**Background**

Small packing and press shops still lift cartons and blanks from a line onto a pallet by hand. A builder of small industrial robots wants to sell them a four-axis palletizing arm that stands on its own control pedestal. It has to work on the day it is bolted down, beside people who are not robot specialists.

**Goals**

- Carry 15 kg, gripper included, at a reach of 1,500 mm from the turning axis to the tool's axis.
- Keep the load level wherever it goes, and turn it about the vertical.
- Serve at least 270° round the pedestal. Make a half turn with full load in under 2 s.
- Return to a place within ±0.5 mm.
- Bring 24 V signals and air, in a 4 mm hose, close to the gripper.
- Hold the load when power fails. Let a fitter free the arm with the drives dead.

**Constraints**

- 300 a year.
- 220 V single-phase supply, with 4.35 kW of motor power in all.
- IP54, in dusty halls.
- Floor area of at most 850 × 850 mm, all controls and drives included, on M16 floor anchors.
- Under 250 kg complete, for a small shop hoist.
- Tools bolt on to ISO 9409-1-50-4-M6: four M6 on a 50 mm circle, a 31.5 mm recess and a 6 mm dowel.
- An axis that turns or lifts the arm and overruns its range at full speed and load must be stopped mechanically. Pieces that deform in doing so may be renewed.
- The builder has a machine and welding shop and buys in rough parts. The whole product may need one hard mould at most, and two fitters with a hoist assemble it.

# The design

### What 15 kg at full stretch asks

Four axes do the work: J1 turns the arm, J2 swings the upper arm, J3 swings the forearm and J4 spins the tool. With J2 75° forward, its limit, they reach 170 + 660 sin 75° + 608 + 85 = 1,501 mm. A forearm of 585 mm would reach 1,500 mm only with J2 at 90°; at 75° it would stop at 1,478 mm, 22 short.

- **Lifting.** The wrist stays level, so J2 feels the load at the wrist pivot. With the arm 75° forward that is 15 × 9.81 × (0.660 sin 75° + 0.608) = 183 N m. The links' own weight brings it to about 380 N m, an estimate.
- **Turning.** The load adds 15 × 1.50² = 34 kg m², and the whole arm has about 61. At 450 N m it gains 7.4 rad/s², so a half turn at 148°/s takes 180/148 + 2.58/7.4 = 1.6 s.

### Level without a fifth motor

| Choice | Option | At the brief's limits | Result |
|---|---|---|---|
| Layout | Gantry | Posts about 3 m apart, against 850 mm | Out |
| | Jointed arm | Stands on one pedestal | Taken |
| Levelling | Motor at the wrist | 0.4 kW more makes 4.75 kW; two more leads fill the conduit to 82% | Out |
| | Two parallelograms of rods | About 3 kg on the arm, no power | Taken |
| Elbow drive | In the turret, with a rod | Saves 8 × 9.81 × 0.64 = 50 N m at J2, but needs another lever and rod at the shoulder | Out |
| | At the elbow | J2 bears it by estimate | Taken |
| J1 motor | On the axis | Blocks the cables' way | Out |
| | Beside it, geared to a hollow reducer | Leaves a 40 mm bore | Taken |

A rear rod holds a crank at the elbow level, and a top rod passes that on to the wrist. The rods are 18 × 2 tube. If J3 stalls against the crank, the rear rod carries 412 / 0.098 = 4.2 kN; it buckles at 15.5 kN.

The rods also set limits. The rear rod would meet the shoulder boss at 78°, so J2 ends at 75°. The second parallelogram folds flat with the forearm 43° up, so the forearm ends at 30°.

### What each drive gives

| Axis | Needs | Motor × ratio × 0.8 | Reducer | Usable |
|---|---|---|---|---|
| J1, 1.5 kW | 61 × 2.58 / 0.78 = 202 N m for a half turn in 2 s | 4.8 × 117.6 → 452 | 490 | 450 |
| J2, 1.7 kW | 380 N m | 5.4 × 121 → 523 | 412 | 412 |
| J3, 0.75 kW | 89 for the load, 24 for the wrist, plus the forearm | 2.4 × 121 → 232 | 167 | 167 |
| J4, 0.4 kW | Turning a carton only | 1.27 × 50 → 51 | 25 | 25 |

J1 to J3 have cycloidal reducers and J4 a strain-wave unit. Their own bearings carry the links. Each motor has a spring-applied brake; J2's holds 10 × 121 = 1,210 N m.

Six M10 screws hold the upper arm to J2's reducer. At 38 kN each, friction gives 38 × 0.15 × 286 mm (the sum of their radii) = 1,630 N m, against a peak of 1,029.

J2 has only 8% to spare, so the castings beyond the shoulder are aluminium. The elbow housing and forearm weigh some 6 kg. In iron they would gain 10 kg and add at least 63 N m, which is past the rating.

### Stops that give way first

- **J1:** a dog on the turret meets an upright 30 mm bar of S355. The bar bends at 345 × 30³ / 6 / 143 = 10.9 kN, as S355 of this thickness yields at 345 MPa. A strike of 203 J bends it 19 mm, or 203 / (10.9 − 1.225 / 0.202) = 42 mm if the motor still drives at its peak.
- **J2:** a steel block on the turret, with soft aluminium cushions, stands in a groove of the upper arm. A stall gives (1,029 + 380) / 0.085 = 16.6 kN, or 87 MPa round a cushion's stem; 1050-H14 yields at 85 to 105, so a press test must settle it. A full-speed strike crushes it by about 3 mm.
- **J3:** a post on the elbow meets polyurethane buffers on the upper arm, and one on the crank. A sleeve across the wrist's fork stops the forearm's downward swing.

### Eleven leads through a turning joint

The leads rise through a fixed tube in J1 and are gripped by a rubber bung below and another above. Between the bungs 0.66 m is free, so 165° is 250° a metre; torsion cable for 360° is bought. Seven leads go on in a conduit of 17 mm bore, 61% full, past the shoulder and up inside the upper arm. Sockets at both ends of the conduit split the harness into three parts.

### The pedestal is the cabinet

The frame is 560 mm square and 490 high, of 40 mm tube. Its feet reach out to 750 mm. All drives sit on one 400 × 420 plate that slides in by the door.

A 24 V battery with its own charger hangs on the back wall, within reach of the door. Without it the brake release buttons would do nothing in a power cut, even if the arm had pinned someone. It feeds them through the key, and nothing else, or the brakes might stay open when the power fails. One brake draws 0.6 A, so even half of the battery's 1.2 Ah lasts 0.6 / 0.6 = 1 h.

### Pieces at 300 a year

| Pieces | Material | Process, and what it asks |
|---|---|---|
| Frame, feet, top plate | S235 | Sawn tube and laser-cut plate, welded; the top is faced afterwards |
| Walls, door | DC01 | Laser-cut and folded; walls 0.5 mm clear of each post |
| Base, turret, rod bracket | Cast iron | Sand-cast; draft, and 3 mm stock on milled faces |
| Upper arm, elbow housing, forearm, crank, wrist bracket | A356 | Sand-cast; the hollow arm and forearm have walls of about 5 to 9 mm |
| Gear pair | 16MnCr5 | Hobbed, case-hardened |
| Rods and plugs | S235 | Sawn tube, turned ends, welded |
| Stop block, wrist shaft | 42CrMo4 | Turned; the block is also face-milled, and the shaft ground |
| Tool flange, crank stub | C45 | Turned |
| Hood | ABS | The one mould; 3 mm wall, 3° draft |
| Motor cover | Aluminium 1050 | Spun |
| Cable guides, clamps | PA12 | Sintered, no tool |

Motors, reducers, bearings, rod ends, seals, switchgear and the battery are bought.

### Assembly and service

1. The pedestal is welded upside down on its top plate.
2. Reducer, base and cable tube go up into the turret. This unit is lowered onto the top plate, where two dowels in the base locate it and eight screws hold it from above.
3. J2, the upper arm, the elbow with its forearm, and the wrist follow.
4. The rods have right- and left-hand ends. The crank is slid on, and they are turned until the flange is level.
5. The battery is screwed to the back wall, the wired plate is slid in, the harness is plugged to it, and the door is hung last.

The conduit is changed whole with its leads. To free the arm, it is slung first; then a spring-return key and one of four shrouded buttons lift one brake at a time. Once a year the battery is tried on J4's brake with the mains off; every third year it is renewed.

### Check against the brief

| Target | Verdict |
|---|---|
| 15 kg | Not shown: J2 is at 92% of its rating by estimate; the links' weights must be summed from the model, then tested |
| 1,500 mm reach | Met, 1,501 mm with J2 at 75°, or 1,503 with the forearm's 90 mm side offset |
| Load level | Met, by equal rod and link lengths, 660 and 608 mm; J4 turns it ±360° |
| 270° | Met, 330° |
| Half turn in 2 s | 1.6 s calculated; to be tested |
| ±0.5 mm | Open: J1's gear play is 0.2 / 70.5 / 32.54 × 1,503 = 0.13 mm, and 1 arcmin of lost motion, usual in such reducers, adds 0.44 mm; all axes need adding up, then a test |
| Signals and air | Met, two outlets on the forearm, 210 and 245 mm from the tool's axis |
| Holding and freeing | Met: four brakes hold (J2 1,210 N m for 380, J3 3.2 × 121 = 387 for 113 and the forearm), and in a power cut half the battery's charge lifts one of them for 1.2 / 2 / 0.6 = 1 h |
| 220 V, 4.35 kW | Met, 4.35 kW; that is 4,350 / 220 = 20 A before losses, the breaker's whole rating, so the four motors cannot all run at full power for long; the work cycle's current must be worked out, and breaker and mains lead enlarged if it is over 20 A |
| IP54 | To be tested |
| 850 mm square, M16 anchors | Met, 750 mm; 18 mm holes |
| 250 kg | Met by estimate; the pieces add up to about 223 kg |
| ISO 9409 face | Holes and recess met; the rim is 68 mm, not 63, so tools must centre in the recess; whether the buyer's do is still to be asked |
| Mechanical stops | Not proven: J2's strikes with the motor still driving, and all at J3, have to be calculated before release, then tested |
| One mould; two fitters with a hoist | Met, the hood; assembly by two is to be tested |
| Beside non-specialists | Fence switch and stop button cut the drives, but the fence and a risk assessment are still to come |
| 300 a year | Undecided until the shop's hours for each arm are known |

These weak spots stay open:

- The tool face comes no lower than 1,051 − 608 − 80 = 363 mm above the floor, so pallets need a conveyor or stand. The buyer must be asked; if that won't do, the pedestal must be lower.
- After a full-speed strike the J1 bar or a J2 cushion is renewed, and after one at J3 the crank and wrist are inspected.
- The forearm's thin walls may hold small shrinkage voids, so it needs a stress sum, and the first castings an X-ray.

design.py (build123d, millimetres) builds the pieces and their assembly, and ends with product, the parts list, where each made piece names the folder of its shop programs. Its other words: bodies: what moves as one, the first standing still; joins: how the copies of a body hold; joints: a tree, each at 0 in the pose drawn; loops: pins that close a linkage; couples: gears, screws, belts and cables; cables: drawn only; order: each copy with the way it comes from, and how far; show: about six seconds of the product at work; stands: false if it is held, hung or bolted down; mounted: what a wall, door or bench holds; yearly: how many are made in a year; spec: the ratings, loads, sizes and flows of such a product; drives: what moves each axis; tools: tool points with their payload; unit: two parts of one bought reducer or screw. Part 1 of 5:

FILE: design.py
"""Four-axis palletizing arm, 15 kg at 1500 mm, on its control pedestal."""

import math
from functools import cache
from typing import NamedTuple

from build123d import *


# ---------------------------------------------------------------- axes and links
TOP = 490  # top of the pedestal, on which the base stands
J2_X, J2_Z = 170, 390  # shoulder axis, from the middle of the base face
UPPER_ARM, FOREARM, WRIST_X = 660, 608, 85
FOREARM_DROP = 3.2
REAR_PIN, FRONT_PIN = (-193, 77), (118, 110)  # the short sides of the two parallelograms
# "out" is the distance from the turret's middle plane, toward the upper arm
FOREARM_OUT, ROD_OUT = 90, 176
# the controller's limits: J2 forward of upright, and the forearm above level, against the upper arm and against the floor
J2_RANGE, ELBOW_RANGE, FOREARM_RANGE = (-40, 75), (-35, 90), (-95, 30)
OVERRUN, FOREARM_OVERRUN = 2, 0.5  # degrees from a limit of the elbow, and from one of the forearm, to its buffer

# ---------------------------------------------------------------- shop sizes
STOCK = 3  # on the machined faces of castings
DRAFT = 1.5
CORE_PRINT = 30
LEAD_IN = 0.5
DRILL_POINT, JIG_DRILL_POINT = 140, 118
PITCH = {3: 0.5, 4: 0.7, 5: 0.8, 6: 1, 8: 1.25, 10: 1.5, 12: 1.75, 16: 2}
TAP_DRILL = {3: 2.5, 4: 3.3, 5: 4.2, 6: 5, 8: 6.8, 10: 8.5, 12: 10.2, 16: 14}
PLUG_PITCH = 1  # grease plugs and nipples: M8 x 1 and M10 x 1
CLEAR = {3: 3.4, 4: 4.5, 5: 5.5, 6: 6.6, 8: 9, 10: 11, 12: 13.5, 16: 17.5}
CENTRE = [(0, 0)]
flipped = lambda points: [(x, -y) for x, y in points]


class Cut(NamedTuple):
    """Like round features that open on one face, whose normal points at the tool."""

    kind: str  # drill, tap, ream, pocket (flat floor) or seat (bored to H7, with a lead-in)
    face: Plane
    at: list
    d: float
    depth: float
    over: float = 0  # metal above the face that is cleared too
    fine: float = 0  # a thread's pitch, where it isn't the coarse one
    sink: float = 0  # the mouth of a drilled hole's 90 degree countersink
    point: float = DRILL_POINT

    @property
    def pitch(self):
        return self.fine or PITCH[self.d]

    @property
    def core(self):
        return self.d - self.fine if self.fine else TAP_DRILL[self.d]


def tool_shape(cut):
    """What one feature of a cut takes away, as (radius, height) points."""
    r, top, z = cut.d / 2, cut.over, -cut.depth
    point = lambda d, z: [(d / 2, z), (0, z - d / 2 / math.tan(math.radians(cut.point / 2)))]
    mouth = [(0, top), (r + LEAD_IN, top), *([(r + LEAD_IN, 0)] if top else []), (r, -LEAD_IN)]
    if cut.kind == "drill":
        return [(0, top), *([(cut.sink / 2, 0), (r, r - cut.sink / 2)] if cut.sink else [(r, top)]), *point(cut.d, z)]
    if cut.kind == "tap":
        return [(0, top), (r, top), (r, z), (cut.core / 2, z), *point(cut.core, z - 2 * cut.pitch)]
    if cut.kind == "ream":
        return [*mouth, *point(cut.d, z - 1)]
    return [*(mouth if cut.kind == "seat" else [(0, top), (r, top)]), (r, z), (0, z)]


def turned(points, axis=Plane.XY):
    """A round solid about a plane's normal, from (radius, height) points; a third number rounds that corner."""
    return Solid.revolve(Plane(axis.origin, axis.x_dir, -axis.y_dir) * outline(points), 360, Axis(axis.origin, axis.z_dir))


def outline(points):
    """A face through (x, y) points; a third number rounds that corner."""
    face = Face(Wire.make_polygon([p[:2] for p in points]))
    for x, y, r in [p for p in points if len(p) == 3]:
        face = face.fillet_2d(r, [face.vertices().sort_by_distance((x, y, 0))[0]])
    return face if face.normal_at().Z > 0 else -face


def polar(r, degrees):
    return circle(2 * r, 1, degrees)[0]


def sector(inner, outer, start, end, corner):
    """A piece of a ring between two angles, with rounded corners."""
    with BuildSketch() as face:
        with BuildLine():
            for r in (inner, outer):
                CenterArc((0, 0), r, start, end - start)
            for turn in (start, end):
                Line(polar(inner, turn), polar(outer, turn))
        make_face()
        fillet(face.vertices(), corner)
    return face.sketch.face()


def slot(length, width, at=(0, 0), turn=0):
    with BuildSketch() as face:
        with Locations(at):
            SlotOverall(length, width, rotation=turn)
    return face.sketch.face()


def egg(r, tip_r, reach):
    """A circle about the origin, drawn out along y to a smaller one at reach."""
    way = math.copysign(1, reach)
    rise = (r - tip_r) / abs(reach)
    side = lambda radius, y, hand: (hand * radius * math.sqrt(1 - rise**2), y + way * radius * rise)
    with BuildSketch() as face:
        with BuildLine():
            ThreePointArc(side(r, 0, 1), (0, -way * r), side(r, 0, -1))
            ThreePointArc(side(tip_r, reach, 1), (0, reach + way * tip_r), side(tip_r, reach, -1))
            for hand in (1, -1):
                Line(side(r, 0, hand), side(tip_r, reach, hand))
        make_face()
    return face.sketch.face()


def machine(*cuts):
    """Takes the cuts out of the part that is being built."""
    add([turned(tool_shape(cut)).moved(place) for cut in cuts for place in places(cut)], mode=Mode.SUBTRACT)


def places(cut, lift=0.0):
    """Where the features of a cut lie; lift is along the face's normal."""
    return [cut.face.location * Pos(u, v, lift) for u, v in cut.at]


def circle(pcd, count, start=0.0, about=(0, 0)):
    turns = [math.radians(start + 360 * k / count) for k in range(count)]
    return [(about[0] + pcd / 2 * math.cos(t), about[1] + pcd / 2 * math.sin(t)) for t in turns]


def grid(x, y, about=(0, 0)):
    return [(about[0] + i * x / 2, about[1] + j * y / 2) for i, j in ((1, 1), (-1, 1), (-1, -1), (1, -1))]


def up(z, plane=Plane.XY):
    return plane.offset(z)


def down(z, plane=Plane.XY):
    """The face at height z that looks the other way; its second coordinate is reversed."""
    return Plane(plane.offset(z).origin, plane.x_dir, -plane.z_dir)


def block(x0, x1, y0, y1, z0, z1):
    return Solid.make_box(x1 - x0, y1 - y0, z1 - z0, Plane((x0, y0, z0)))


def milled(x0, x1, y0, y1, z0, z1, r, plane=Plane.XY):
    """What an end mill of radius r takes out, going round inside a rectangle."""
    return Solid.extrude(outline([(x0, y0, r), (x1, y0, r), (x1, y1, r), (x0, y1, r)]), (0, 0, z1 - z0)).moved(plane.location * Pos(Z=z0))


def rod(d, z0, z1, at=(0, 0), axis=Plane.XY):
    return Solid.make_cylinder(d / 2, z1 - z0, Plane(axis.from_local_coords((*at, z0)), axis.x_dir, axis.z_dir))


def cone(d, z0, z1, at=(0, 0), axis=Plane.XY, draft=DRAFT):
    """A boss that is d across at z0, and narrows toward z1 by the draft."""
    start = Plane(axis.from_local_coords((*at, z0)), axis.x_dir, axis.z_dir * math.copysign(1, z1 - z0))
    return Solid.make_cone(d / 2, d / 2 - abs(z1 - z0) * math.tan(math.radians(draft)), abs(z1 - z0), start)


def drafted(face, z0, parting, z1, plane=Plane.XY, draft=DRAFT):
    """A face drawn from a parting plane down to z0 and up to z1, narrowing both ways."""
    halves = []
    for end in (z0, z1):
        if end != parting:
            half = Solid.extrude_taper(face if face.normal_at().Z > 0 else -face, (0, 0, abs(end - parting)), draft)
            halves.append((half if half.center().Z * (end - parting) > 0 else half.mirror(Plane.XY)).moved(Pos(Z=parting)))
    return (halves[0].fuse(halves[1]) if halves[1:] else halves[0]).moved(plane.location)


def zero_mark(at, way):
    """One of two marks that stand in line across a joint at its zero"""
    return Cut("drill", Plane(at, z_dir=way), CENTRE, 4, 3, 1)


def raw(d):
    """The cored size of a bore."""
    return d - 2 * STOCK


# ---------------------------------------------------------------- bought drives: catalogue sizes
class Servo(NamedTuple):
    frame: float
    flange: float  # its thickness
    pilot: float
    pcd: float
    screw: int
    shaft: float
    shaft_l: float
    key: float
    stator_l: float  # from the mounting face
    brake_l: float
    encoder_l: float
    journal: float  # behind the shaft's shoulder
    socket: float  # the thread of the power socket


class Reducer(NamedTuple):
    flange_d: float
    flange_l: float
    pilot: float
    pilot_l: float
    pcd: float
    screws: int
    screw: int
    output_d: float
    output_z: float  # from the case's seat to the output face
    bore: float


J1_SERVO = Servo(110, 10, 95, 130, 8, 19, 40, 6, 116, 32, 22, 25, 23)
J2_SERVO = Servo(110, 10, 95, 130, 8, 19, 55, 6, 148, 36, 24, 25, 23)
J3_SERVO = Servo(80, 8, 70, 90, 6, 19, 35, 6, 92, 30, 38, 20, 16)
J4_SERVO = Servo(60, 7, 50, 70, 5, 14, 30, 5, 70, 30, 18, 15, 16)
MOTOR_PILOT_L, SHAFT_SHOULDER = 3, 4
KEY_PLAY = 0.07  # the hubs' keyways are D10, the sliding fit of DIN 6885; a screw in each shaft's end clamps its hub
J1_REDUCER = Reducer(222, 40, 182, 10, 204, 8, 10, 176, 58, 66)
J2_REDUCER = Reducer(190, 24, 160, 24, 175, 16, 8, 135, 40, 34)
J3_REDUCER = Reducer(145, 18, 124, 16, 135, 16, 6, 105, 33, 19)
J4_REDUCER = Reducer(90, 22, 60, 4, 81, 8, 4, 70, 50, 46)
J1_RATIO, J2_RATIO, J3_RATIO, J4_RATIO = 32.54, 121, 121, 50
MODULE, PINION_TEETH, GEAR_TEETH = 1.5, 26, 94
J1_MOTOR_AT = (-MODULE * (PINION_TEETH + GEAR_TEETH) / 2, 0)


def motor_screws(servo, about=(0, 0)):
    return circle(servo.pcd, 4, 45, about)


def keyway(servo, to, length):
    half = (servo.key + KEY_PLAY) / 2
    return block(0, to, -half, half, 0, length)


def case_screws(reducer):
    return circle(reducer.pcd, reducer.screws, 180 / reducer.screws)


# ---------------------------------------------------------------- pedestal
WIDTH, TUBE, TUBE_WALL, TUBE_R, PLATE_T = 560, 40, 2, 4, 15
POST_AT, SPAN = (WIDTH - TUBE) / 2, WIDTH - 2 * TUBE
POST_L = TOP - 2 * PLATE_T
SILL_Z, LINTEL_Z = 132, TOP - PLATE_T - TUBE  # the openings between the rails
OPENING_H, OPENING_Z = LINTEL_Z - SILL_Z, (SILL_Z + LINTEL_Z) / 2
FOOT_W, FOOT_AT, FOOT_R = 140, 305, 10
ANCHOR_D, ANCHOR_AT, JACK_TAP = 18, (42, 42), Cut("tap", up(PLATE_T), CENTRE, 12, PLATE_T + 4)
GUSSET_L, GUSSET_H, GUSSET_T, GUSSET_LAND = 82, 86, 8, 3
SHEET_T, BEND_R, TRAY_DEPTH = 1.5, 1.5, 20
# the walls and the door seat go in between the posts with a gap each side; the low rails are then laid on them, and the floor laps these, so that no sheet has to fit
PANEL_GAP, FLOOR_LAP, FLOOR_GAP = 0.5, 10, 1
WALL_SIZE = (SPAN - 2 * PANEL_GAP, OPENING_H)
CABLE_WAY_D = 240
BASE_PCD = 396
BASE_BOLTS = circle(BASE_PCD, 4, 18) + circle(BASE_PCD, 4, -18)
BASE_PINS = circle(310, 2, 90)
STOP_X, STOP_D, STOP_TOP = -202, 30, 149
STOP_SOCKET, SOCKET_FLOOR = [(50, 35), (40, PLATE_T)], 8  # a cup that is welded into the top plate
SOCKET_DEPTH = STOP_SOCKET[0][1] + PLATE_T - SOCKET_FLOOR
KEEPER_X = -27  # from the stop bar to the screw of its keeper
CABLE_PLATE, CABLE_PLATE_T, CABLE_PLATE_HOLE = (92, 72), 8, 46  # two hang under the top plate
CABLE_PLATE_AT, LOOP_BACK, LOOP_Z = (45, -170), -150, TOP - 55  # one holds the harness's clamp, and one carries its loop
GUIDE_SCREWS = circle(82, 2, 60)
CABLE_PLATE_TAPS = Cut("tap", up(CABLE_PLATE_T), GUIDE_SCREWS, 4, CABLE_PLATE_T + 2)
EYE_TAPS = Cut("tap", up(PLATE_T), grid(2 * POST_AT, 2 * POST_AT), 10, PLATE_T + 4)
BASE_TAPS = Cut("tap", up(PLATE_T), BASE_BOLTS, 10, PLATE_T + 4)
KEEPER_TAP = Cut("tap", up(PLATE_T), [(STOP_X + KEEPER_X, 0)], 6, 10.5)
TOP_DOWELS = Cut("ream", up(PLATE_T), BASE_PINS, 10, 9)  # blind, so that no dowel can drop onto the drives
# control face, seen from inside: across from its middle, and above the middle of the opening
FILTER_W, FILTER_HOLE, FILTER_PROUD = 150, 125, 18
FILTERS = [(side * 113, -9) for side in (1, -1)]
BUTTON_HOLE, BUTTON_ROW = 22.3, 109
ISOLATOR_AT, STOP_AT, BUTTONS_AT = (172, BUTTON_ROW), (0, BUTTON_ROW), [(-68 * k, BUTTON_ROW) for k in (1, 2)]
EARTH_BAR_AT, EARTH_STUDS = (-142, -112), (-15, -5, 5, 15)
EARTH_BAR_HOLES = grid(29, 29, EARTH_BAR_AT)
# in the back wall
INLET_AT, INLET_HOLE = (-190, -70), 20.3
PENDANT_AT, FENCE_AT, USER_AT, AIR_AT = WALL_SOCKETS = [(-130 + 50 * k, INLET_AT[1]) for k in range(4)]
RELEASE_BATTERY, BATTERY_AT, BATTERY_GRIP = (110, 150, 48), (155, 20), (80, 120)  # across, up and inward; its place; and how far apart its screws are
BATTERY_HOLES = grid(*BATTERY_GRIP, BATTERY_AT)
# at the side wall's rear corner, worked from J1's dead sector behind the pedestal: the mode key under the four brake releases
MODE_AT, RELEASE_PITCH = (-195, 5), 48
RELEASES_AT = [(MODE_AT[0] + column * RELEASE_PITCH, MODE_AT[1] + row * RELEASE_PITCH) for row in (2, 1) for column in (0, 1)]
# door
DOOR_W, DOOR_H, DOOR_DEPTH = SPAN - 7, OPENING_H - 5, 16
HINGE_X, HINGE_IN, HINGE_PIN, HINGE_PIN_L, BUSH_D = DOOR_W / 2 - 11, 9, 6, 60, 8
HINGE_BUSH = [(12, 2), (BUSH_D + 0.05, 3)]
DOOR_PLAY = OPENING_H - DOOR_H - 2 * HINGE_BUSH[0][1]  # above the upper bush; the door stands on the lower one
DOOR_PIVOTS = [Cut("ream", Plane((-HINGE_X, side * (DOOR_H / 2 + 1), HINGE_IN), z_dir=(0, side, 0)), CENTRE, BUSH_D, SHEET_T + 4) for side in (1, -1)]
RAIL_PIVOT = Cut("ream", Plane((HINGE_IN - TUBE / 2, TUBE / 2 + 1, SPAN / 2 + HINGE_X), z_dir=(0, 1, 0)), CENTRE, HINGE_PIN, TUBE + 4)
TOP_PIVOT = Cut("ream", up(PLATE_T), [(HINGE_X, HINGE_IN - WIDTH / 2)], HINGE_PIN, PLATE_T + 3)
DOOR_STUD_AT = (-170, -70)
LOCK_AT, LOCK_HOLE = (-189, -11), (20, 70)
SEAT_IN, SEAT_T, WINDOW = 22, 3, (SPAN - 68, OPENING_H - 70)  # the frame that the door shuts on
DOOR_FRAME, DOOR_TUBE, DOOR_TUBE_WALL = (SPAN - 42, OPENING_H - 44), 16, 1  # stiffens the door and carries its gasket
GASKET_T, GASKET_W, GASKET_IN = 6, 6, 3  # soft foam, which the shut door squeezes to 4.5
# mounting plate
MOUNT, MOUNT_T, SPACER_D, SPACER_L = (400, 420), 6, 16, 9.5
MOUNT_BOLTS = grid(MOUNT[0] - 20, MOUNT[1] - 20)
MOUNT_Z = SILL_Z + SHEET_T + SPACER_L + MOUNT_T
RAIL_X, RAIL_L = -130, 360
BOARD, BOARD_AT, BOARD_T, STANDOFF_L = (72, 96), (-40, -155), 1.6, 8
BOARD_HOLES = grid(BOARD[0] - 9, BOARD[1] - 9)
BOARD_SUPPLY, BOARD_BRAKES, BOARD_INPUTS = (-26, 22), [(-26, 8 - 12 * k) for k in range(4)], (26, 0)  # its plugs
ends = lambda at, x, y: [(at[0] + side * x / 2, at[1] + side * y / 2) for side in (1, -1)]


class Unit(NamedTuple):
    """A bought box with two screwed feet."""

    at: tuple
    x: float
    y: float
    height: float
    screws: tuple  # how far apart they are
    terminals: int = 0
    fins: float = 0


DRIVES = [Unit((95, y), 148, width, height, (160, 0), 4, 14) for y, width, height in ((150, 80, 180), (62, 80, 180), (-12, 50, 150), (-72, 50, 150))]
CONTROLLER, MAINS_FILTER = Unit((95, -155), 138, 90, 48, (150, 0), 4), Unit((-35, 150), 50, 68, 36, (0, 80), 2)
RESISTOR, BATTERIES = Unit((-35, 25), 40, 118, 22, (0, 130), 1), Unit((-35, -75), 36, 40, 58, (48, 0), 1)
UNIT_SCREWS = [at for unit in (*DRIVES, CONTROLLER, MAINS_FILTER, RESISTOR, BATTERIES) for at in ends(unit.at, *unit.screws)]
RAIL_SCREWS = ends((RAIL_X, 0), 0, RAIL_L - 20)
PLATE_EARTH_AT = (-188, -90)
UNIT_TAPS = Cut("tap", up(MOUNT_T), [*UNIT_SCREWS, *RAIL_SCREWS, PLATE_EARTH_AT], 4, MOUNT_T + 3)
MOUNT_TAPS = Cut("tap", up(MOUNT_T), MOUNT_BOLTS, 5, MOUNT_T + 3)  # screwed from under the floor
STANDOFFS = [(x + BOARD_AT[0], y + BOARD_AT[1]) for x, y in BOARD_HOLES]
STANDOFF_HOLES = Cut("ream", up(MOUNT_T + 1), STANDOFFS, 4.2, MOUNT_T + 4)


def square_tube(length):
    with BuildPart() as tube:
        with BuildSketch():
            RectangleRounded(TUBE, TUBE, TUBE_R)
            RectangleRounded(TUBE - 2 * TUBE_WALL, TUBE - 2 * TUBE_WALL, TUBE_R - TUBE_WALL, mode=Mode.SUBTRACT)
        extrude(amount=length)
    return tube.part


def make_post():
    return square_tube(POST_L)


def make_rail():
    return square_tube(SPAN)


def make_door_rail():
    with BuildPart() as rail:
        add(square_tube(SPAN))
        machine(RAIL_PIVOT)
    return rail.part


def make_top_plate():
    """Its top is milled flat after welding."""
    with BuildPart() as plate:
        with BuildSketch():
            RectangleRounded(WIDTH, WIDTH, TUBE_R)
            Circle(CABLE_WAY_D / 2, mode=Mode.SUBTRACT)
            with Locations((STOP_X, 0)):
                Circle(STOP_SOCKET[1][0] / 2 + 0.2, mode=Mode.SUBTRACT)
        extrude(amount=PLATE_T)
        machine(BASE_TAPS, KEEPER_TAP, EYE_TAPS, TOP_DOWELS, TOP_PIVOT)
    return plate.part


def make_cable_plate():
    with BuildPart() as plate:
        with BuildSketch():
            with Locations((LOOP_Z + PLATE_T - TOP + CABLE_PLATE[1] / 2, 0)):
                RectangleRounded(*CABLE_PLATE[::-1], 2)
            Circle(CABLE_PLATE_HOLE / 2, mode=Mode.SUBTRACT)
        extrude(amount=CABLE_PLATE_T)
        machine(CABLE_PLATE_TAPS)
    return plate.part


def make_foot():
    with BuildPart() as foot:
        with BuildSketch():
            RectangleRounded(FOOT_W, FOOT_W, FOOT_R)
            with Locations(ANCHOR_AT):
                Circle(ANCHOR_D / 2, mode=Mode.SUBTRACT)  # M16 anchor
        extrude(amount=PLATE_T)
        machine(JACK_TAP)  # for a levelling screw
    return foot.part


def make_gusset():
    with BuildPart() as gusset:
        with BuildSketch():
            Polygon((0, 0), (GUSSET_L, 0), (GUSSET_L, GUSSET_LAND), (GUSSET_LAND, GUSSET_H), (0, GUSSET_H), align=None)
        extrude(amount=GUSSET_T)
    return gusset.part


def tray(w, h, depth):
    """A sheet with its face on z = 0 and four flanges folded up; the corners stay open."""
    edge = BEND_R + SHEET_T
    with BuildPart() as sheet:
        with BuildSketch():
            Rectangle(w - 2 * edge, h - 2 * edge)
        extrude(amount=SHEET_T)
        for turn, reach, length in ((0, w, h), (90, h, w), (180, w, h), (270, h, w)):
            root = reach / 2 - edge
            with BuildSketch(Plane.XZ.rotated((0, 0, turn))):
                with BuildLine():
                    CenterArc((root, edge), edge, -90, 90)
                    CenterArc((root, edge), BEND_R, -90, 90)
                    Polyline((root + edge, edge), (root + edge, depth), (root + BEND_R, depth), (root + BEND_R, edge))
                    Line((root, 0), (root, SHEET_T))
                make_face()
            extrude(amount=length / 2 - edge, both=True)
    return sheet.part


def make_control_panel():
    with BuildPart() as panel:
        add(tray(*WALL_SIZE, TRAY_DEPTH))
        with BuildSketch():
            with Locations(*FILTERS):
                Rectangle(FILTER_HOLE, FILTER_HOLE)
            with Locations(ISOLATOR_AT, STOP_AT, *BUTTONS_AT):
                Circle(BUTTON_HOLE / 2)  # IEC 60947-5-1, 22 mm
            with Locations(*EARTH_BAR_HOLES):
                Circle(CLEAR[3] / 2)
        extrude(amount=SHEET_T, mode=Mode.SUBTRACT)
    return panel.part


def make_back_wall():
    with BuildPart() as wall:
        add(tray(*WALL_SIZE, TRAY_DEPTH))
        with BuildSketch():
            with Locations(INLET_AT, *WALL_SOCKETS):
                Circle(INLET_HOLE / 2)
            with Locations(*BATTERY_HOLES):
                Circle(CLEAR[4] / 2)
        extrude(amount=SHEET_T, mode=Mode.SUBTRACT)
    return wall.part


def make_side_wall():
    with BuildPart() as wall:
        add(tray(*WALL_SIZE, TRAY_DEPTH))
        with BuildSketch():
            with Locations(MODE_AT, *RELEASES_AT):
                Circle(BUTTON_HOLE / 2)  # IEC 60947-5-1, 22 mm
        extrude(amount=SHEET_T, mode=Mode.SUBTRACT)
    return wall.part


def make_floor():
    with BuildPart() as floor:
        with BuildSketch():
            for turn in (0, 90):
                Rectangle(SPAN + 2 * FLOOR_LAP, SPAN - 2 * FLOOR_GAP, rotation=turn)
            with Locations(*MOUNT_BOLTS):
                Circle(CLEAR[MOUNT_TAPS.d] / 2, mode=Mode.SUBTRACT)
        extrude(amount=SHEET_T)
    return floor.part


def make_door():
    with BuildPart() as door:
        add(tray(DOOR_W, DOOR_H, DOOR_DEPTH))
        with BuildSketch():
            with Locations((-LOCK_AT[0], LOCK_AT[1])):
                Rectangle(*LOCK_HOLE)
        extrude(amount=SHEET_T, mode=Mode.SUBTRACT)
        machine(*DOOR_PIVOTS)
    return door.part


def frame_strip(outside, inside, t, r):
    with BuildPart() as strip:
        with BuildSketch():
            Rectangle(*outside)
            RectangleRounded(*inside, r, mode=Mode.SUBTRACT)
        extrude(amount=t)
    return strip.part


def make_door_seat():
    return frame_strip(WALL_SIZE, WINDOW, SEAT_T, 5)


def make_door_gasket():
    return frame_strip(*[[size - 2 * inset for size in DOOR_FRAME] for inset in (GASKET_IN, GASKET_IN + GASKET_W)], GASKET_T, 1)


def mitred_tube(length):
    """A side of the door's frame, length over its points, which lie toward +x."""
    half, end = DOOR_TUBE / 2, length / 2
    with BuildPart() as tube:
        with BuildSketch():
            RectangleRounded(DOOR_TUBE, DOOR_TUBE, 1.5 * DOOR_TUBE_WALL)
            RectangleRounded(DOOR_TUBE - 2 * DOOR_TUBE_WALL, DOOR_TUBE - 2 * DOOR_TUBE_WALL, DOOR_TUBE_WALL / 2, mode=Mode.SUBTRACT)
        extrude(amount=end, both=True)
        for side in (1, -1):
            split(bisect_by=Plane((0, 0, side * (end - half)), z_dir=(1, 0, -side)))
    return tube.part


def make_door_bar():
    return mitred_tube(DOOR_FRAME[0])


def make_door_stile():
    return mitred_tube(DOOR_FRAME[1])


def make_hinge_bush():
    return shaft(HINGE_BUSH, HINGE_PIN + 0.1, edge=0.3)


PLATE_SPACER = ((SPACER_D, SPACER_L), CLEAR[MOUNT_TAPS.d])


def make_plate_spacer():
    return shaft(PLATE_SPACER[:1], PLATE_SPACER[1])


def make_mounting_plate():
    with BuildPart() as plate:
        with BuildSketch():
            RectangleRounded(*MOUNT, 5)
        extrude(amount=MOUNT_T)
        machine(MOUNT_TAPS, UNIT_TAPS, STANDOFF_HOLES)
    return plate.part


def make_brake_board():
    with BuildPart() as board:
        with BuildSketch():
            Rectangle(*BOARD)
            with Locations(*BOARD_HOLES):
                Circle(1.6, mode=Mode.SUBTRACT)
        extrude(amount=BOARD_T)
    return board.part


# ---------------------------------------------------------------- base (origin: middle of its bottom face)
BASE_D, BASE_H, IRON_WALL = 362, 130, 7
CARRIER_Z, BASE_DECK = 39, 18  # the J1 reducer's carrier stands on a raised deck
BASE_FLANGE_D, BASE_FLANGE_T = 236, 10  # inner flange
LUG_D, LUG_ROOT, LUG_BLEND = 40, 56, 6
LUG_H = 9
BASE_BOSS_D, BASE_BOSS_H = 30, 32
BASE_FACE = Cut("pocket", down(0), CENTRE, 450, 0, STOCK + 1)
SUNK_HEAD = 2.24  # diameters, ISO 10642
BASE_HOLES = Cut("drill", up(LUG_H), BASE_BOLTS, CLEAR[BASE_TAPS.d], LUG_H + 1, sink=SUNK_HEAD * BASE_TAPS.d)
BASE_DOWELS = Cut("ream", down(0), BASE_PINS, 10, 14)
BASE_RIM = Cut("pocket", up(BASE_H), CENTRE, BASE_D + 4, 0, STOCK + 1)
CARRIER_DECK = Cut("pocket", up(CARRIER_Z + 4), CENTRE, 200, 0, STOCK + 1)
CARRIER_SEAT = Cut("seat", up(CARRIER_Z + 4), CENTRE, J1_REDUCER.output_d, 4)
CARRIER_HOLES = Cut("drill", down(CARRIER_Z - BASE_DECK), circle(140, 8, 22.5), CLEAR[10], BASE_DECK + 8)
CARRIER_SPOTS = Cut("pocket", CARRIER_HOLES.face, CARRIER_HOLES.at, 20, 0, STOCK + 1)
CARRIER_DOWEL = Cut("ream", up(CARRIER_Z), circle(140, 1, 45), 8, 10)
BASE_BORE_D = 104
# spent grease leaves by the carrier, past an O-ring and along a rib to a plug in the front of the drum
DRAIN_Z, DRAIN_RIB, DRAIN_RING = 29, (22, 38), (8, 1.5)
J1_DRAIN_HOLE = Cut("drill", up(CARRIER_Z), [(70, 0)], 6, CARRIER_Z - DRAIN_Z)
J1_DRAIN_SPOT = J1_DRAIN_HOLE._replace(kind="pocket", d=DRAIN_RING[0] + 2 * DRAIN_RING[1], depth=0.8 * DRAIN_RING[1])
J1_DRAIN_TAP = Cut("tap", Plane((BASE_D / 2, 0, DRAIN_Z), z_dir=(1, 0, 0)), CENTRE, 10, 12, fine=PLUG_PITCH)
J1_DRAIN_WAY = Cut("drill", J1_DRAIN_TAP.face, CENTRE, 8.5, BASE_D / 2 - J1_DRAIN_HOLE.at[0][0] + 3)
DECK_HOLES = Cut("drill", up(CARRIER_Z + 4 + STOCK), circle(140, 4)[1:], CLEAR[6], BASE_DECK + 10)  # tooling holes
RIM_HOLES = Cut("drill", up(BASE_FLANGE_T), circle(300, 4, 45), CLEAR[6], BASE_FLANGE_T + STOCK + 1, 1)  # tooling holes


@cache
def base_skin():
    r, deck_top, deck_bottom = BASE_D / 2, CARRIER_Z + 4 + STOCK, CARRIER_Z - BASE_DECK - 2
    boss = outline([(139, -BASE_BOSS_D / 2 - 1, 15), (r - 3, -BASE_BOSS_D / 2 - 1), (r - 3, BASE_BOSS_D / 2 + 1), (139, BASE_BOSS_D / 2 + 1, 15)])
    lug = drafted(Pos(r - 5) * Rot(Z=-90) * egg(LUG_ROOT / 2, LUG_D / 2, BASE_PCD / 2 - r + 5), -STOCK, -STOCK, LUG_H + LUG_BLEND + 2, draft=3)
    lug &= turned([(r - 4, -STOCK), (BASE_FACE.d / 2, -STOCK), (BASE_FACE.d / 2, LUG_H), (r - 1, LUG_H, LUG_BLEND), (r - 1, LUG_H + LUG_BLEND + 1), (r - 4, LUG_H + LUG_BLEND + 1)])
    top, lean = BASE_H + STOCK, (BASE_H + STOCK) * math.tan(math.radians(1))
    with BuildPart() as base:
        add(turned([
            (0, deck_top), (97, deck_top), (100, deck_bottom + 8, 6),
            (BASE_FLANGE_D / 2 + 8, BASE_FLANGE_T, 8), (r - IRON_WALL - 5, BASE_FLANGE_T, 6), (r - IRON_WALL - lean + 0.5, top), (r - lean, top),
            (r, -STOCK), (0, -STOCK),
        ]))
        add([lug.rotate(Axis.Z, math.degrees(math.atan2(y, x))) for x, y in BASE_BOLTS])
        half, height = DRAIN_RIB[0] / 2 + 1, DRAIN_RIB[1]
        add(drafted(outline([(90, -half), (r - 3, -half), (r - 3, half), (90, half)]), BASE_FLANGE_T - 2, BASE_FLANGE_T - 2, height, draft=2))
        for at in BASE_DOWELS.at:
            add(drafted(boss, BASE_FLANGE_T - 2, BASE_FLANGE_T - 2, BASE_BOSS_H, draft=3).rotate(Axis.Z, math.degrees(math.atan2(at[1], at[0]))))
    return base.part


def base_room():
    """The hollow under the deck, with its print"""
    deck_bottom = CARRIER_Z - BASE_DECK - 2
    return turned([
        (0, -STOCK - 20), (BASE_FLANGE_D / 2 + 4, -STOCK - 20), (BASE_FLANGE_D / 2 + 6, -STOCK), (90, deck_bottom, 8), (BASE_BORE_D / 2, deck_bottom),
        (BASE_BORE_D / 2, CARRIER_Z + 20), (0, CARRIER_Z + 20),
    ])


@cache
def base_casting():
    with BuildPart() as base:
        add(base_skin())
        add(base_room(), mode=Mode.SUBTRACT)
    return base.part


def make_base():
    with BuildPart() as base:
        add(base_casting())
        machine(BASE_FACE, BASE_HOLES, BASE_DOWELS, CARRIER_SPOTS, CARRIER_HOLES)
        machine(BASE_RIM, CARRIER_DECK, CARRIER_SEAT, CARRIER_DOWEL, DECK_HOLES, RIM_HOLES)
        machine(J1_DRAIN_SPOT, J1_DRAIN_HOLE, J1_DRAIN_WAY, J1_DRAIN_TAP)
    return base.part


# ---------------------------------------------------------------- turret (same origin as the base)
SIDE = Plane.XZ  # x forward, y up, z out
SHOULDER = Plane((J2_X, 0, J2_Z), SIDE.x_dir, SIDE.z_dir)
DISC_R, DISC_TOP, SKIRT_R, SKIRT_Z, SKIRT_TOP = 177, 193, 183, 133, 146
CASE_Z = CARRIER_Z + J1_REDUCER.output_z  # the J1 reducer's case is screwed up against this face
NECK_OUT, LEDGE_Z, SLOPE_X = 87, 204, -125
SLOPE = Plane((SLOPE_X, 0, LEDGE_Z), (1, 0, 1), (-1, 0, 1))  # the hood's joint face
SLOPE_L = 262
BARREL_D, BARREL_OUT, BARREL_BACK, COVER_STEP = 212, 112, -120, -100
BAY_FLOOR, J1_MOTOR_Z, GEAR_ROOF, SLEEVE_Z = 165, 168, 150, 146
J2_MOTOR_OUT, J2_WALL = 55, 23
GLAND_AT, GLAND_OUT, BOX_X, BOX_TOP = (0, 243), 141, (-50, 66), 310
PAD_X, PAD_OUT = -96, 126
PAD_FACE = (PAD_X - 10, BOX_X[0] - 2, DISC_TOP + 3, 310)
GREASE_AT, GREASE_OUT = (0, 162), 181
ZERO_LUG_Z = (152, 170)
# the dog of the J1 stop flares into the skirt and rises along it; a pad behind the wall ties it to the bay's floor
DOG_X, DOG_OUT, DOG_ROOT, DOG_TOP, DOG_PAD_X = 212, 20, 50, 156, 154
HOOD_SCREWS = [(s, side * 77) for s in (48, 234) for side in (1, -1)]
# J1 gear chamber and motor seat
SKIRT_FACE = Cut("pocket", down(SKIRT_Z), CENTRE, 2 * DOG_X + 8, 0, STOCK + 4)
CASE_FACE = Cut("pocket", down(CASE_Z), CENTRE, 236, 0, STOCK + 1)
CASE_SEAT = Cut("seat", down(CASE_Z), CENTRE, J1_REDUCER.pilot, J1_REDUCER.pilot_l + 1)
CASE_TAPS = Cut("tap", down(CASE_Z), case_screws(J1_REDUCER), J1_REDUCER.screw, 19)
SLEEVE_BEARING = (60, 78, 10)  # 6812
SLEEVE_FACE = Cut("pocket", down(SLEEVE_Z), CENTRE, 102, 0, STOCK + 1)
SLEEVE_SEAT = Cut("seat", down(SLEEVE_Z), CENTRE, *SLEEVE_BEARING[1:])
SLEEVE_RELIEF = Cut("pocket", down(SLEEVE_Z), CENTRE, 72, SLEEVE_BEARING[2] + 1)
TUBE_SEAL_SEAT = Cut("seat", up(J1_MOTOR_Z), CENTRE, 62, 7)
TUBE_SEAL_FACE = Cut("pocket", up(J1_MOTOR_Z), CENTRE, 68, 0, STOCK + 1)
GUIDE_TAPS = Cut("tap", up(J1_MOTOR_Z), GUIDE_SCREWS, 4, 8)
GUIDE_SPOTS = Cut("pocket", GUIDE_TAPS.face, GUIDE_TAPS.at, 22, 0, STOCK + 1)
TURRET_EARTH = Cut("tap", up(J1_MOTOR_Z), [(12, -48)], 4, 7)
EARTH_FACE = Cut("pocket", TURRET_EARTH.face, TURRET_EARTH.at, 30, 0, STOCK + 1)
SOCKET_BRACKET_X, SOCKET_PITCH = 10, 27
SOCKET_BRACKET_TAPS = Cut("tap", up(J1_MOTOR_Z + STOCK), ends((SOCKET_BRACKET_X, -69), SOCKET_PITCH, 0), 4, 9)
J1_MOTOR_BED = 118
BAY_HOLES = Cut("drill", up(J1_MOTOR_Z), ends((-125, 0), 0, 144), CLEAR[6], IRON_WALL + 5)  # tooling holes
J1_MOTOR_SEAT = Cut("seat", up(J1_MOTOR_Z), [J1_MOTOR_AT], J1_SERVO.pilot, MOTOR_PILOT_L + 1)
J1_PINION_HOLE = Cut("pocket", up(J1_MOTOR_Z), [J1_MOTOR_AT], 46, J1_MOTOR_Z - GEAR_ROOF + 2)
J1_MOTOR_TAPS = Cut("tap", up(J1_MOTOR_Z), motor_screws(J1_SERVO, J1_MOTOR_AT), J1_SERVO.screw, 13)
MOTOR_RING = (71, 2.5)  # under the motor's pilot
MOTOR_RING_SEAT = Cut("pocket", up(J1_MOTOR_Z), [J1_MOTOR_AT], MOTOR_RING[0] + 2 * MOTOR_RING[1], MOTOR_PILOT_L + 0.8 * MOTOR_RING[1])
# J2 barrel
J2_FACE = Cut("pocket", up(BARREL_OUT, SHOULDER), CENTRE, BARREL_D + 4, 0, STOCK + 1)
J2_SEAT = Cut("seat", J2_FACE.face, CENTRE, J2_REDUCER.pilot, J2_REDUCER.pilot_l + 1)
J2_CASE_TAPS = Cut("tap", J2_FACE.face, case_screws(J2_REDUCER), J2_REDUCER.screw, 21)
J2_SEAL_FACE = Cut("pocket", up(J2_MOTOR_OUT + J2_WALL, SHOULDER), CENTRE, 70, 0, STOCK + 1)
J2_SEAL_SEAT = Cut("seat", J2_SEAL_FACE.face, CENTRE, 47, 7)
J2_SHAFT_HOLE = Cut("pocket", J2_SEAL_FACE.face, CENTRE, 38, J2_WALL)
J2_MOTOR_FACE = Cut("pocket", down(J2_MOTOR_OUT, SHOULDER), CENTRE, 156, 0, STOCK + 1)
J2_MOTOR_SEAT = Cut("seat", J2_MOTOR_FACE.face, CENTRE, J2_SERVO.pilot, MOTOR_PILOT_L + 1)
J2_MOTOR_TAPS = Cut("tap", J2_MOTOR_FACE.face, motor_screws(J2_SERVO), J2_SERVO.screw, 13)
COVER_FACE = Cut("pocket", down(BARREL_BACK, SHOULDER), CENTRE, BARREL_D, 0, STOCK + 1)
COVER_TAPS = Cut("tap", COVER_FACE.face, circle(192, 4), 4, 11)
J2_PORTS = [Plane(SHOULDER.from_local_coords((*at, 83)), z_dir=(at[0], 0, at[1])) for at in [circle(BARREL_D - 6, 1, turn)[0] for turn in (90, 0)]]
J2_PORT_SPOTS = [Cut("pocket", port, CENTRE, 16, 0, 4) for port in J2_PORTS]  # grease inlet and drain
J2_PORT_TAPS = [Cut("tap", port, CENTRE, 10, 11, fine=PLUG_PITCH) for port in J2_PORTS]
J2_PORT_WAYS = [Cut("drill", port, CENTRE, 6, 30) for port in J2_PORTS]
TURRET_MARK = zero_mark((J2_X + BARREL_D / 2 - 2, 6 - BARREL_OUT, J2_Z), (1, 0, 0))
# gland box and bracket pad
GLAND_FACE = Cut("pocket", up(GLAND_OUT, SIDE), [GLAND_AT], 98, 0, STOCK + 1)
GLAND_TAPS = Cut("tap", GLAND_FACE.face, circle(86, 4, 0, GLAND_AT), 3, 8)
BRACKET_TAPS = Cut("tap", up(PAD_OUT, SIDE), [(-75, 213), (-75, 243)], 8, 19)
PAD_DOWELS = Cut("ream", BRACKET_TAPS.face, [(-86, 207), (-65, 268)], 6, 10)
STAY_OUT = (112, 151)
STAY_TAPS = Cut("tap", up(BOX_TOP), [(-10, -125), (36, -125)], 8, 20)
GREASE_SPOT = Cut("pocket", up(GREASE_OUT, SIDE), [GREASE_AT], 26, 0, STOCK + 1)
GREASE_TAP = Cut("tap", GREASE_SPOT.face, GREASE_SPOT.at, 10, 11, fine=PLUG_PITCH)
GREASE_WAY = Cut("drill", GREASE_SPOT.face, GREASE_SPOT.at, 8, 84)
BUFFER_TAPS = [Cut("tap", Plane((-STOP_X, side * DOG_OUT, 143), z_dir=(0, side, 0)), CENTRE, 5, 9) for side in (1, -1)]
HOOD_TAPS = Cut("tap", SLOPE, HOOD_SCREWS, 5, 13)


def neck_profile(inset, foot, crest):
    """The neck from the side: a hollow front edge, and the given points round the back."""
    return outline([(146 - inset, foot), (146 - inset, 232 + inset / 2, 90 + inset), (232 - inset, 310 + inset / 2), (J2_X + 20, J2_Z + 20), *crest, (-200, foot)])

@cache
def turret_skin():
    lift = STOCK + 2
    slope = lambda x: (x, x - SLOPE_X + LEDGE_Z + lift * math.sqrt(2))
    with BuildPart() as skin:
        add(drafted(neck_profile(0, 170, [(80, slope(50)[1]), (*slope(50), 5), (*slope(SLOPE_X - 2), 3), (-200, slope(SLOPE_X - 2)[1])]), -NECK_OUT, 0, NECK_OUT, SIDE))
        add(rod(2 * DISC_R, 0, 500).fuse(block(0, 300, -100, 100, 0, 500)), mode=Mode.INTERSECT)
        add(turned([(0, CASE_Z - STOCK), (120, CASE_Z - STOCK), (120, SKIRT_Z - 5), (SKIRT_R, SKIRT_Z - STOCK + 1), (SKIRT_R, SKIRT_TOP), (DISC_R, SKIRT_TOP + 2), (DISC_R, DISC_TOP - 1, 11), (0, DISC_TOP + 5)]))
        # shoulder barrel, with a step for the motor cover
        r = BARREL_D / 2
        add(turned([(0, BARREL_OUT + STOCK), (r - 2, BARREL_OUT + STOCK), (r, 0), (r - 2, COVER_STEP), (r - 5, COVER_STEP), (r - 5.5, BARREL_BACK - STOCK), (0, BARREL_BACK - STOCK)], SHOULDER))
        box = outline([(BOX_X[0] - 3, 180), (BOX_X[1] + 3, 180), (BOX_X[1] + 3, BOX_TOP + 5, 12), (BOX_X[0] - 3, BOX_TOP + 5, 28)])
        add(drafted(box, 20, 20, GLAND_OUT + 2, SIDE))
        add(drafted(outline([(PAD_X - 2, 180), (-40, 180), (-40, 300), (PAD_X - 2, 252, 8)]), 20, 20, PAD_OUT + STOCK, SIDE))
        add(cone(26, 150, GREASE_OUT + 2, GREASE_AT, SIDE, 4))
        with BuildPart():
            root = DISC_R - 12
            add(drafted(outline([(root, SKIRT_Z - 2), (DOG_X, SKIRT_Z - 2), (DOG_X, DOG_TOP, 6), (root, DISC_TOP - 4)]), -DOG_ROOT, 0, DOG_ROOT, SIDE))
            flank = [(root - 2, DOG_ROOT), (SKIRT_R + 3, DOG_OUT, 14), (DOG_X + 2, DOG_OUT)]
            extrude(outline(flank + [(x, -y, *radius) for x, y, *radius in flank[::-1]]), DISC_TOP, dir=(0, 0, 1), mode=Mode.INTERSECT)
        low, high = ZERO_LUG_Z
        add(drafted(outline([(-170, low), (STOP_X - 1, low, 3), (STOP_X - 1, high, 3), (-170, high)]), -12, 0, 12, SIDE, 3))
    return skin.part


@cache
def turret_rooms():
    """The cored rooms with their prints: under the skirt, the motor bay, and the J2 grease chamber"""
    wall, ring = IRON_WALL, CASE_Z - STOCK
    with BuildPart() as under:
        add(turned([
            (0, ring - 35), (DISC_R - wall, ring - 22), (DISC_R - wall, DISC_TOP - wall - 1, 6), (107, DISC_TOP - wall + 1, 5), (107, 131, 4), (114, 124, 4), (114, ring),
            (raw(J1_REDUCER.pilot) / 2, ring), (raw(J1_REDUCER.pilot) / 2, 124), (100, 130, 3), (100, GEAR_ROOF + 1, 5), (50, GEAR_ROOF + 1), (46, SLEEVE_Z - STOCK),
            (raw(62) / 2, SLEEVE_Z - STOCK), (raw(62) / 2, J1_MOTOR_Z + 8), (0, J1_MOTOR_Z + 8),
        ]))
        add(block(-200, 146, -NECK_OUT, NECK_OUT, BAY_FLOOR - wall, 200).cut(rod(raw(62), 0, 300)), mode=Mode.SUBTRACT)
        add(rod(62, 101, 170, J1_MOTOR_AT).cut(rod(raw(J1_REDUCER.pilot), 0, 300)).cut(rod(200, 130, 300)), mode=Mode.SUBTRACT)
        add([rod(22, GEAR_ROOF - 3, 170, at) for at in J1_MOTOR_TAPS.at], mode=Mode.SUBTRACT)
        add(block(-15, 15, -180, -102, GREASE_AT[1] - 12, 200), mode=Mode.SUBTRACT)
        pad = outline([(140, 200), (140, BAY_FLOOR - wall), (DOG_PAD_X, BAY_FLOOR - wall, 8), (DOG_PAD_X + 3, SKIRT_Z + 1), (SKIRT_R, SKIRT_Z + 1), (SKIRT_R, 200)])
        extrude(SIDE * pad, DOG_ROOT + 15, both=True, mode=Mode.SUBTRACT)
        add(rod(48, 108, GEAR_ROOF + 1, J1_MOTOR_AT))
        add(rod(18, 140, GREASE_AT[1] + 3, (0, -96)))
    with BuildPart() as bay:
        crest = [(52, 381, 6), (22, 415), (-150, 243, 6), (-200, 243)]
        add(drafted(neck_profile(wall, BAY_FLOOR - 1, crest), wall - NECK_OUT, 0, NECK_OUT - wall, SIDE))
        add(rod(2 * (DISC_R - wall), 0, 500).fuse(block(0, 300, -100, 100, 0, 500)), mode=Mode.INTERSECT)
        add(rod(BARREL_D - 2, J2_MOTOR_OUT - STOCK, 130, axis=SHOULDER), mode=Mode.SUBTRACT)
        r = BARREL_D / 2 - wall - 1
        add(turned([
            (0, J2_MOTOR_OUT - STOCK), (76, J2_MOTOR_OUT - STOCK), (80, J2_MOTOR_OUT + 4), (r, J2_MOTOR_OUT + 4, 6), (r, COVER_STEP + 14), (89, COVER_STEP + 2),
            (89, BARREL_BACK - STOCK), (87, BARREL_BACK - STOCK - CORE_PRINT), (0, BARREL_BACK - STOCK - CORE_PRINT),
        ], SHOULDER))
        add(block(BOX_X[0] + wall, BOX_X[1] - wall, 13 - GLAND_OUT, -60, DISC_TOP + 6, 270))
        add(block(-22, BOX_X[1] - wall, 13 - GLAND_OUT, -60, DISC_TOP + 6, BOX_TOP - 16))
        add(cone(72, 100, GLAND_OUT + CORE_PRINT, GLAND_AT, SIDE))
        bed = outline([(*at, 10) for at in grid(J1_MOTOR_BED - 1, J1_MOTOR_BED - 1, J1_MOTOR_AT)])
        add([drafted(bed, BAY_FLOOR - 6, BAY_FLOOR - 6, J1_MOTOR_Z + STOCK, draft=3), cone(96, BAY_FLOOR - 6, J1_MOTOR_Z + STOCK, draft=3)], mode=Mode.SUBTRACT)
        add(cone(EARTH_FACE.d - 2, BAY_FLOOR - 6, J1_MOTOR_Z + STOCK, EARTH_FACE.at[0], draft=3), mode=Mode.SUBTRACT)
        add(block(-24, 32, -NECK_OUT, -55, BAY_FLOOR - 6, J1_MOTOR_Z + STOCK), mode=Mode.SUBTRACT)  # under the socket bracket
        add([block(s - 10, s + 10, min(y - math.copysign(9, y), y * 1.2), max(y - math.copysign(9, y), y * 1.2), -22, STOCK).moved(SLOPE.location) for s, y in HOOD_SCREWS], mode=Mode.SUBTRACT)
    with BuildPart() as grease:
        floor, r = J2_MOTOR_OUT + J2_WALL, raw(J2_REDUCER.pilot) / 2
        add(turned([(0, floor + STOCK), (33, floor + STOCK), (36, floor), (r, floor, 4), (r, BARREL_OUT + STOCK), (r - 2, BARREL_OUT + STOCK + CORE_PRINT), (0, BARREL_OUT + STOCK + CORE_PRINT)], SHOULDER))
    return under.part, bay.part, grease.part


@cache
def turret_casting():
    with BuildPart() as turret:
        add(turret_skin())
        for room in turret_rooms():
            add(room, mode=Mode.SUBTRACT)
    return turret.part


def make_turret():
    with BuildPart() as turret:
        add(turret_casting())
        add(turned(tool_shape(SKIRT_FACE), SKIRT_FACE.face).cut(rod(320, 0, 200)), mode=Mode.SUBTRACT)
        machine(CASE_FACE, CASE_SEAT, CASE_TAPS, SLEEVE_FACE, SLEEVE_SEAT, SLEEVE_RELIEF)
        half = J1_MOTOR_BED / 2
        add(milled(J1_MOTOR_AT[0] - half, J1_MOTOR_AT[0] + half, -half, half, J1_MOTOR_Z, J1_MOTOR_Z + STOCK + 1, 10), mode=Mode.SUBTRACT)
        machine(BAY_HOLES, J1_MOTOR_SEAT, MOTOR_RING_SEAT, J1_PINION_HOLE, J1_MOTOR_TAPS, TUBE_SEAL_FACE, TUBE_SEAL_SEAT, GUIDE_SPOTS, GUIDE_TAPS, EARTH_FACE, TURRET_EARTH, SOCKET_BRACKET_TAPS)
        machine(J2_FACE, J2_SEAT, J2_CASE_TAPS, J2_SEAL_FACE, J2_SEAL_SEAT, J2_SHAFT_HOLE)
        machine(J2_MOTOR_FACE, J2_MOTOR_SEAT, J2_MOTOR_TAPS, COVER_FACE, COVER_TAPS)
        # the hood's joint face, the pad for the rod bracket and the seat of its stay
        add(block(0, SLOPE_L, -NECK_OUT - 2, NECK_OUT + 2, 0, 40).moved(SLOPE.location), mode=Mode.SUBTRACT)
        add(block(-190, SLOPE_X, -NECK_OUT - 2, NECK_OUT + 2, LEDGE_Z, LEDGE_Z + 20), mode=Mode.SUBTRACT)
        add(milled(*PAD_FACE, PAD_OUT, PAD_OUT + 10, 6, SIDE), mode=Mode.SUBTRACT)
        add(block(BOX_X[0] - 10, BOX_X[1], -160, -STAY_OUT[0] + 2, BOX_TOP, BOX_TOP + 10), mode=Mode.SUBTRACT)
        machine(GLAND_FACE, GLAND_TAPS, BRACKET_TAPS, PAD_DOWELS, STAY_TAPS, GREASE_SPOT, GREASE_TAP, GREASE_WAY, HOOD_TAPS)
        machine(*BUFFER_TAPS, *J2_PORT_SPOTS, *J2_PORT_TAPS, *J2_PORT_WAYS, TURRET_MARK)
    return turret.part


# ---------------------------------------------------------------- rod bracket (on SIDE)
BRACKET_OUT, BRACKET_BOSS_D = 151, 32
BALL_W, PIN_D, PIN_COLLAR, PIN_SHANK = 16, 12, 3, 18
LOW_PIN = (J2_X + REAR_PIN[0], J2_Z + REAR_PIN[1])
LOW_PIN_OUT = ROD_OUT - BALL_W / 2 - PIN_COLLAR
BRACKET_FOOT, BRACKET_EDGE, STAY_H = 198, BOX_X[0] - 6, 25
STAY_SEAT = (BOX_TOP - 2, BOX_TOP + STAY_H + 2)
BRACKET_BACK = Cut("pocket", down(PAD_OUT), [(-60, -345)], 330, 0, STOCK + 1)
BRACKET_DOWELS = Cut("ream", BRACKET_BACK.face, flipped(PAD_DOWELS.at), PAD_DOWELS.d, 10)
BRACKET_HOLES = Cut("drill", up(BRACKET_OUT), BRACKET_TAPS.at, CLEAR[8], BRACKET_OUT - PAD_OUT + 1, 1)
BRACKET_SPOTS = Cut("pocket", up(BRACKET_OUT - 2), BRACKET_TAPS.at, 15, 0, 3)
LOW_PIN_SPOT = Cut("pocket", up(LOW_PIN_OUT), [LOW_PIN], BRACKET_BOSS_D + 2, 0, STOCK)
LOW_PIN_HOLE = Cut("ream", LOW_PIN_SPOT.face, [LOW_PIN], PIN_D, PIN_SHANK + 2)
LOW_PIN_LOCK = Cut("tap", Plane((LOW_PIN[0] - BRACKET_BOSS_D / 2, LOW_PIN[1], LOW_PIN_OUT - 7), z_dir=(-1, 0, 0)), CENTRE, 5, 12, 1)
STAY_BOLT = Plane((-92, BOX_TOP + STAY_H / 2, (PAD_OUT + BRACKET_OUT) / 2), z_dir=(-1, 0, 0))
STAY_BOLT_SPOT = Cut("pocket", STAY_BOLT, CENTRE, 14, 0, 14)
STAY_BOLT_HOLE = Cut("drill", STAY_BOLT, CENTRE, CLEAR[8], 42)


@cache
def bracket_casting():
    x, y = LOW_PIN
    edge = BRACKET_EDGE + 2
    horn = outline([
        (-95, BRACKET_FOOT, 4), (edge, BRACKET_FOOT, 7), (edge, 408, 100), (x + 27, y - 8, 18), (x + 8, y + 32, 20), (-86, 456, 90), (-105, 360, 260), (-95, 268, 250),
    ])
    with BuildPart() as bracket:
        add(drafted(horn, 0, 0, BRACKET_OUT - PAD_OUT + STOCK).moved(Pos(Z=PAD_OUT - STOCK)))
        fillet(bracket.faces().sort_by(Axis.Z)[-1].edges(), 3)
        add(cone(BRACKET_BOSS_D + 1, BRACKET_OUT - 1, LOW_PIN_OUT + 2, LOW_PIN))
    return bracket.part


def make_rod_bracket():
    with BuildPart() as bracket:
        add(bracket_casting())
        add(block(BRACKET_EDGE, BRACKET_EDGE + 5, *STAY_SEAT, PAD_OUT - STOCK, BRACKET_OUT + 1), mode=Mode.SUBTRACT)
        machine(BRACKET_BACK, BRACKET_DOWELS, BRACKET_SPOTS, BRACKET_HOLES, LOW_PIN_SPOT, LOW_PIN_HOLE, LOW_PIN_LOCK, STAY_BOLT_SPOT, STAY_BOLT_HOLE)
    return bracket.part


# ---------------------------------------------------------------- stops of J2 and J3
BUFFER, CRANK_BUFFER = (16, 8, 5, 7), (25, 25, 6, 10)  # diameter, length, and those of the stud
# J2: the block is one piece with a ring, which sits on the pilot of the reducer's case under all its sixteen screws; they hold 71 kN by friction
# it runs in a groove of the upper arm, whose ends meet a cushion of soft aluminium; this bears a stall (17 kN) unharmed,
# is upset by 3 at 46 kN when struck at full speed and load, and is then renewed
RING_D, RING_BORE, RING_T = 193, (J2_REDUCER.pilot + 0.1, 10), 8
BLOCK_BORE, BLOCK_AT, BLOCK_H, BLOCK_SADDLE = 148, 247.5, 36, (50, 24)  # the saddle takes the heads of two screws: width, height
BLOCK_OUT = BARREL_OUT + J2_REDUCER.flange_l
CUSHION_D, CUSHION_L, CUSHION_STEM, CUSHION_R, CUSHION_AT, J2_OVERRUN = 18, 12, (8, 7), 85, 37, 0.5  # its face lies CUSHION_AT degrees from the block's middle
CUSHION = [(CUSHION_STEM[0] + 0.04, CUSHION_STEM[1]), (CUSHION_D, CUSHION_L)]
GROOVE_R, GROOVE_OUT, GROOVE_CORNER = (72.5, 97.5), BLOCK_OUT + BLOCK_H + 1, 5
GROOVE_ENDS = [BLOCK_AT + limit + way * (CUSHION_AT + J2_OVERRUN) for limit, way in zip(J2_RANGE, (-1, 1))]
# J3: a post on the elbow housing meets a buffer on the upper arm at each end of its travel, and one on the crank before the top rod's parallelogram folds
POST_XY, POST_D, POST_TOP = (79, 50), 22, 181
POST_R, POST_ANGLE = math.hypot(*POST_XY), math.degrees(math.atan2(*POST_XY[::-1]))
LUG_STOCK = 2
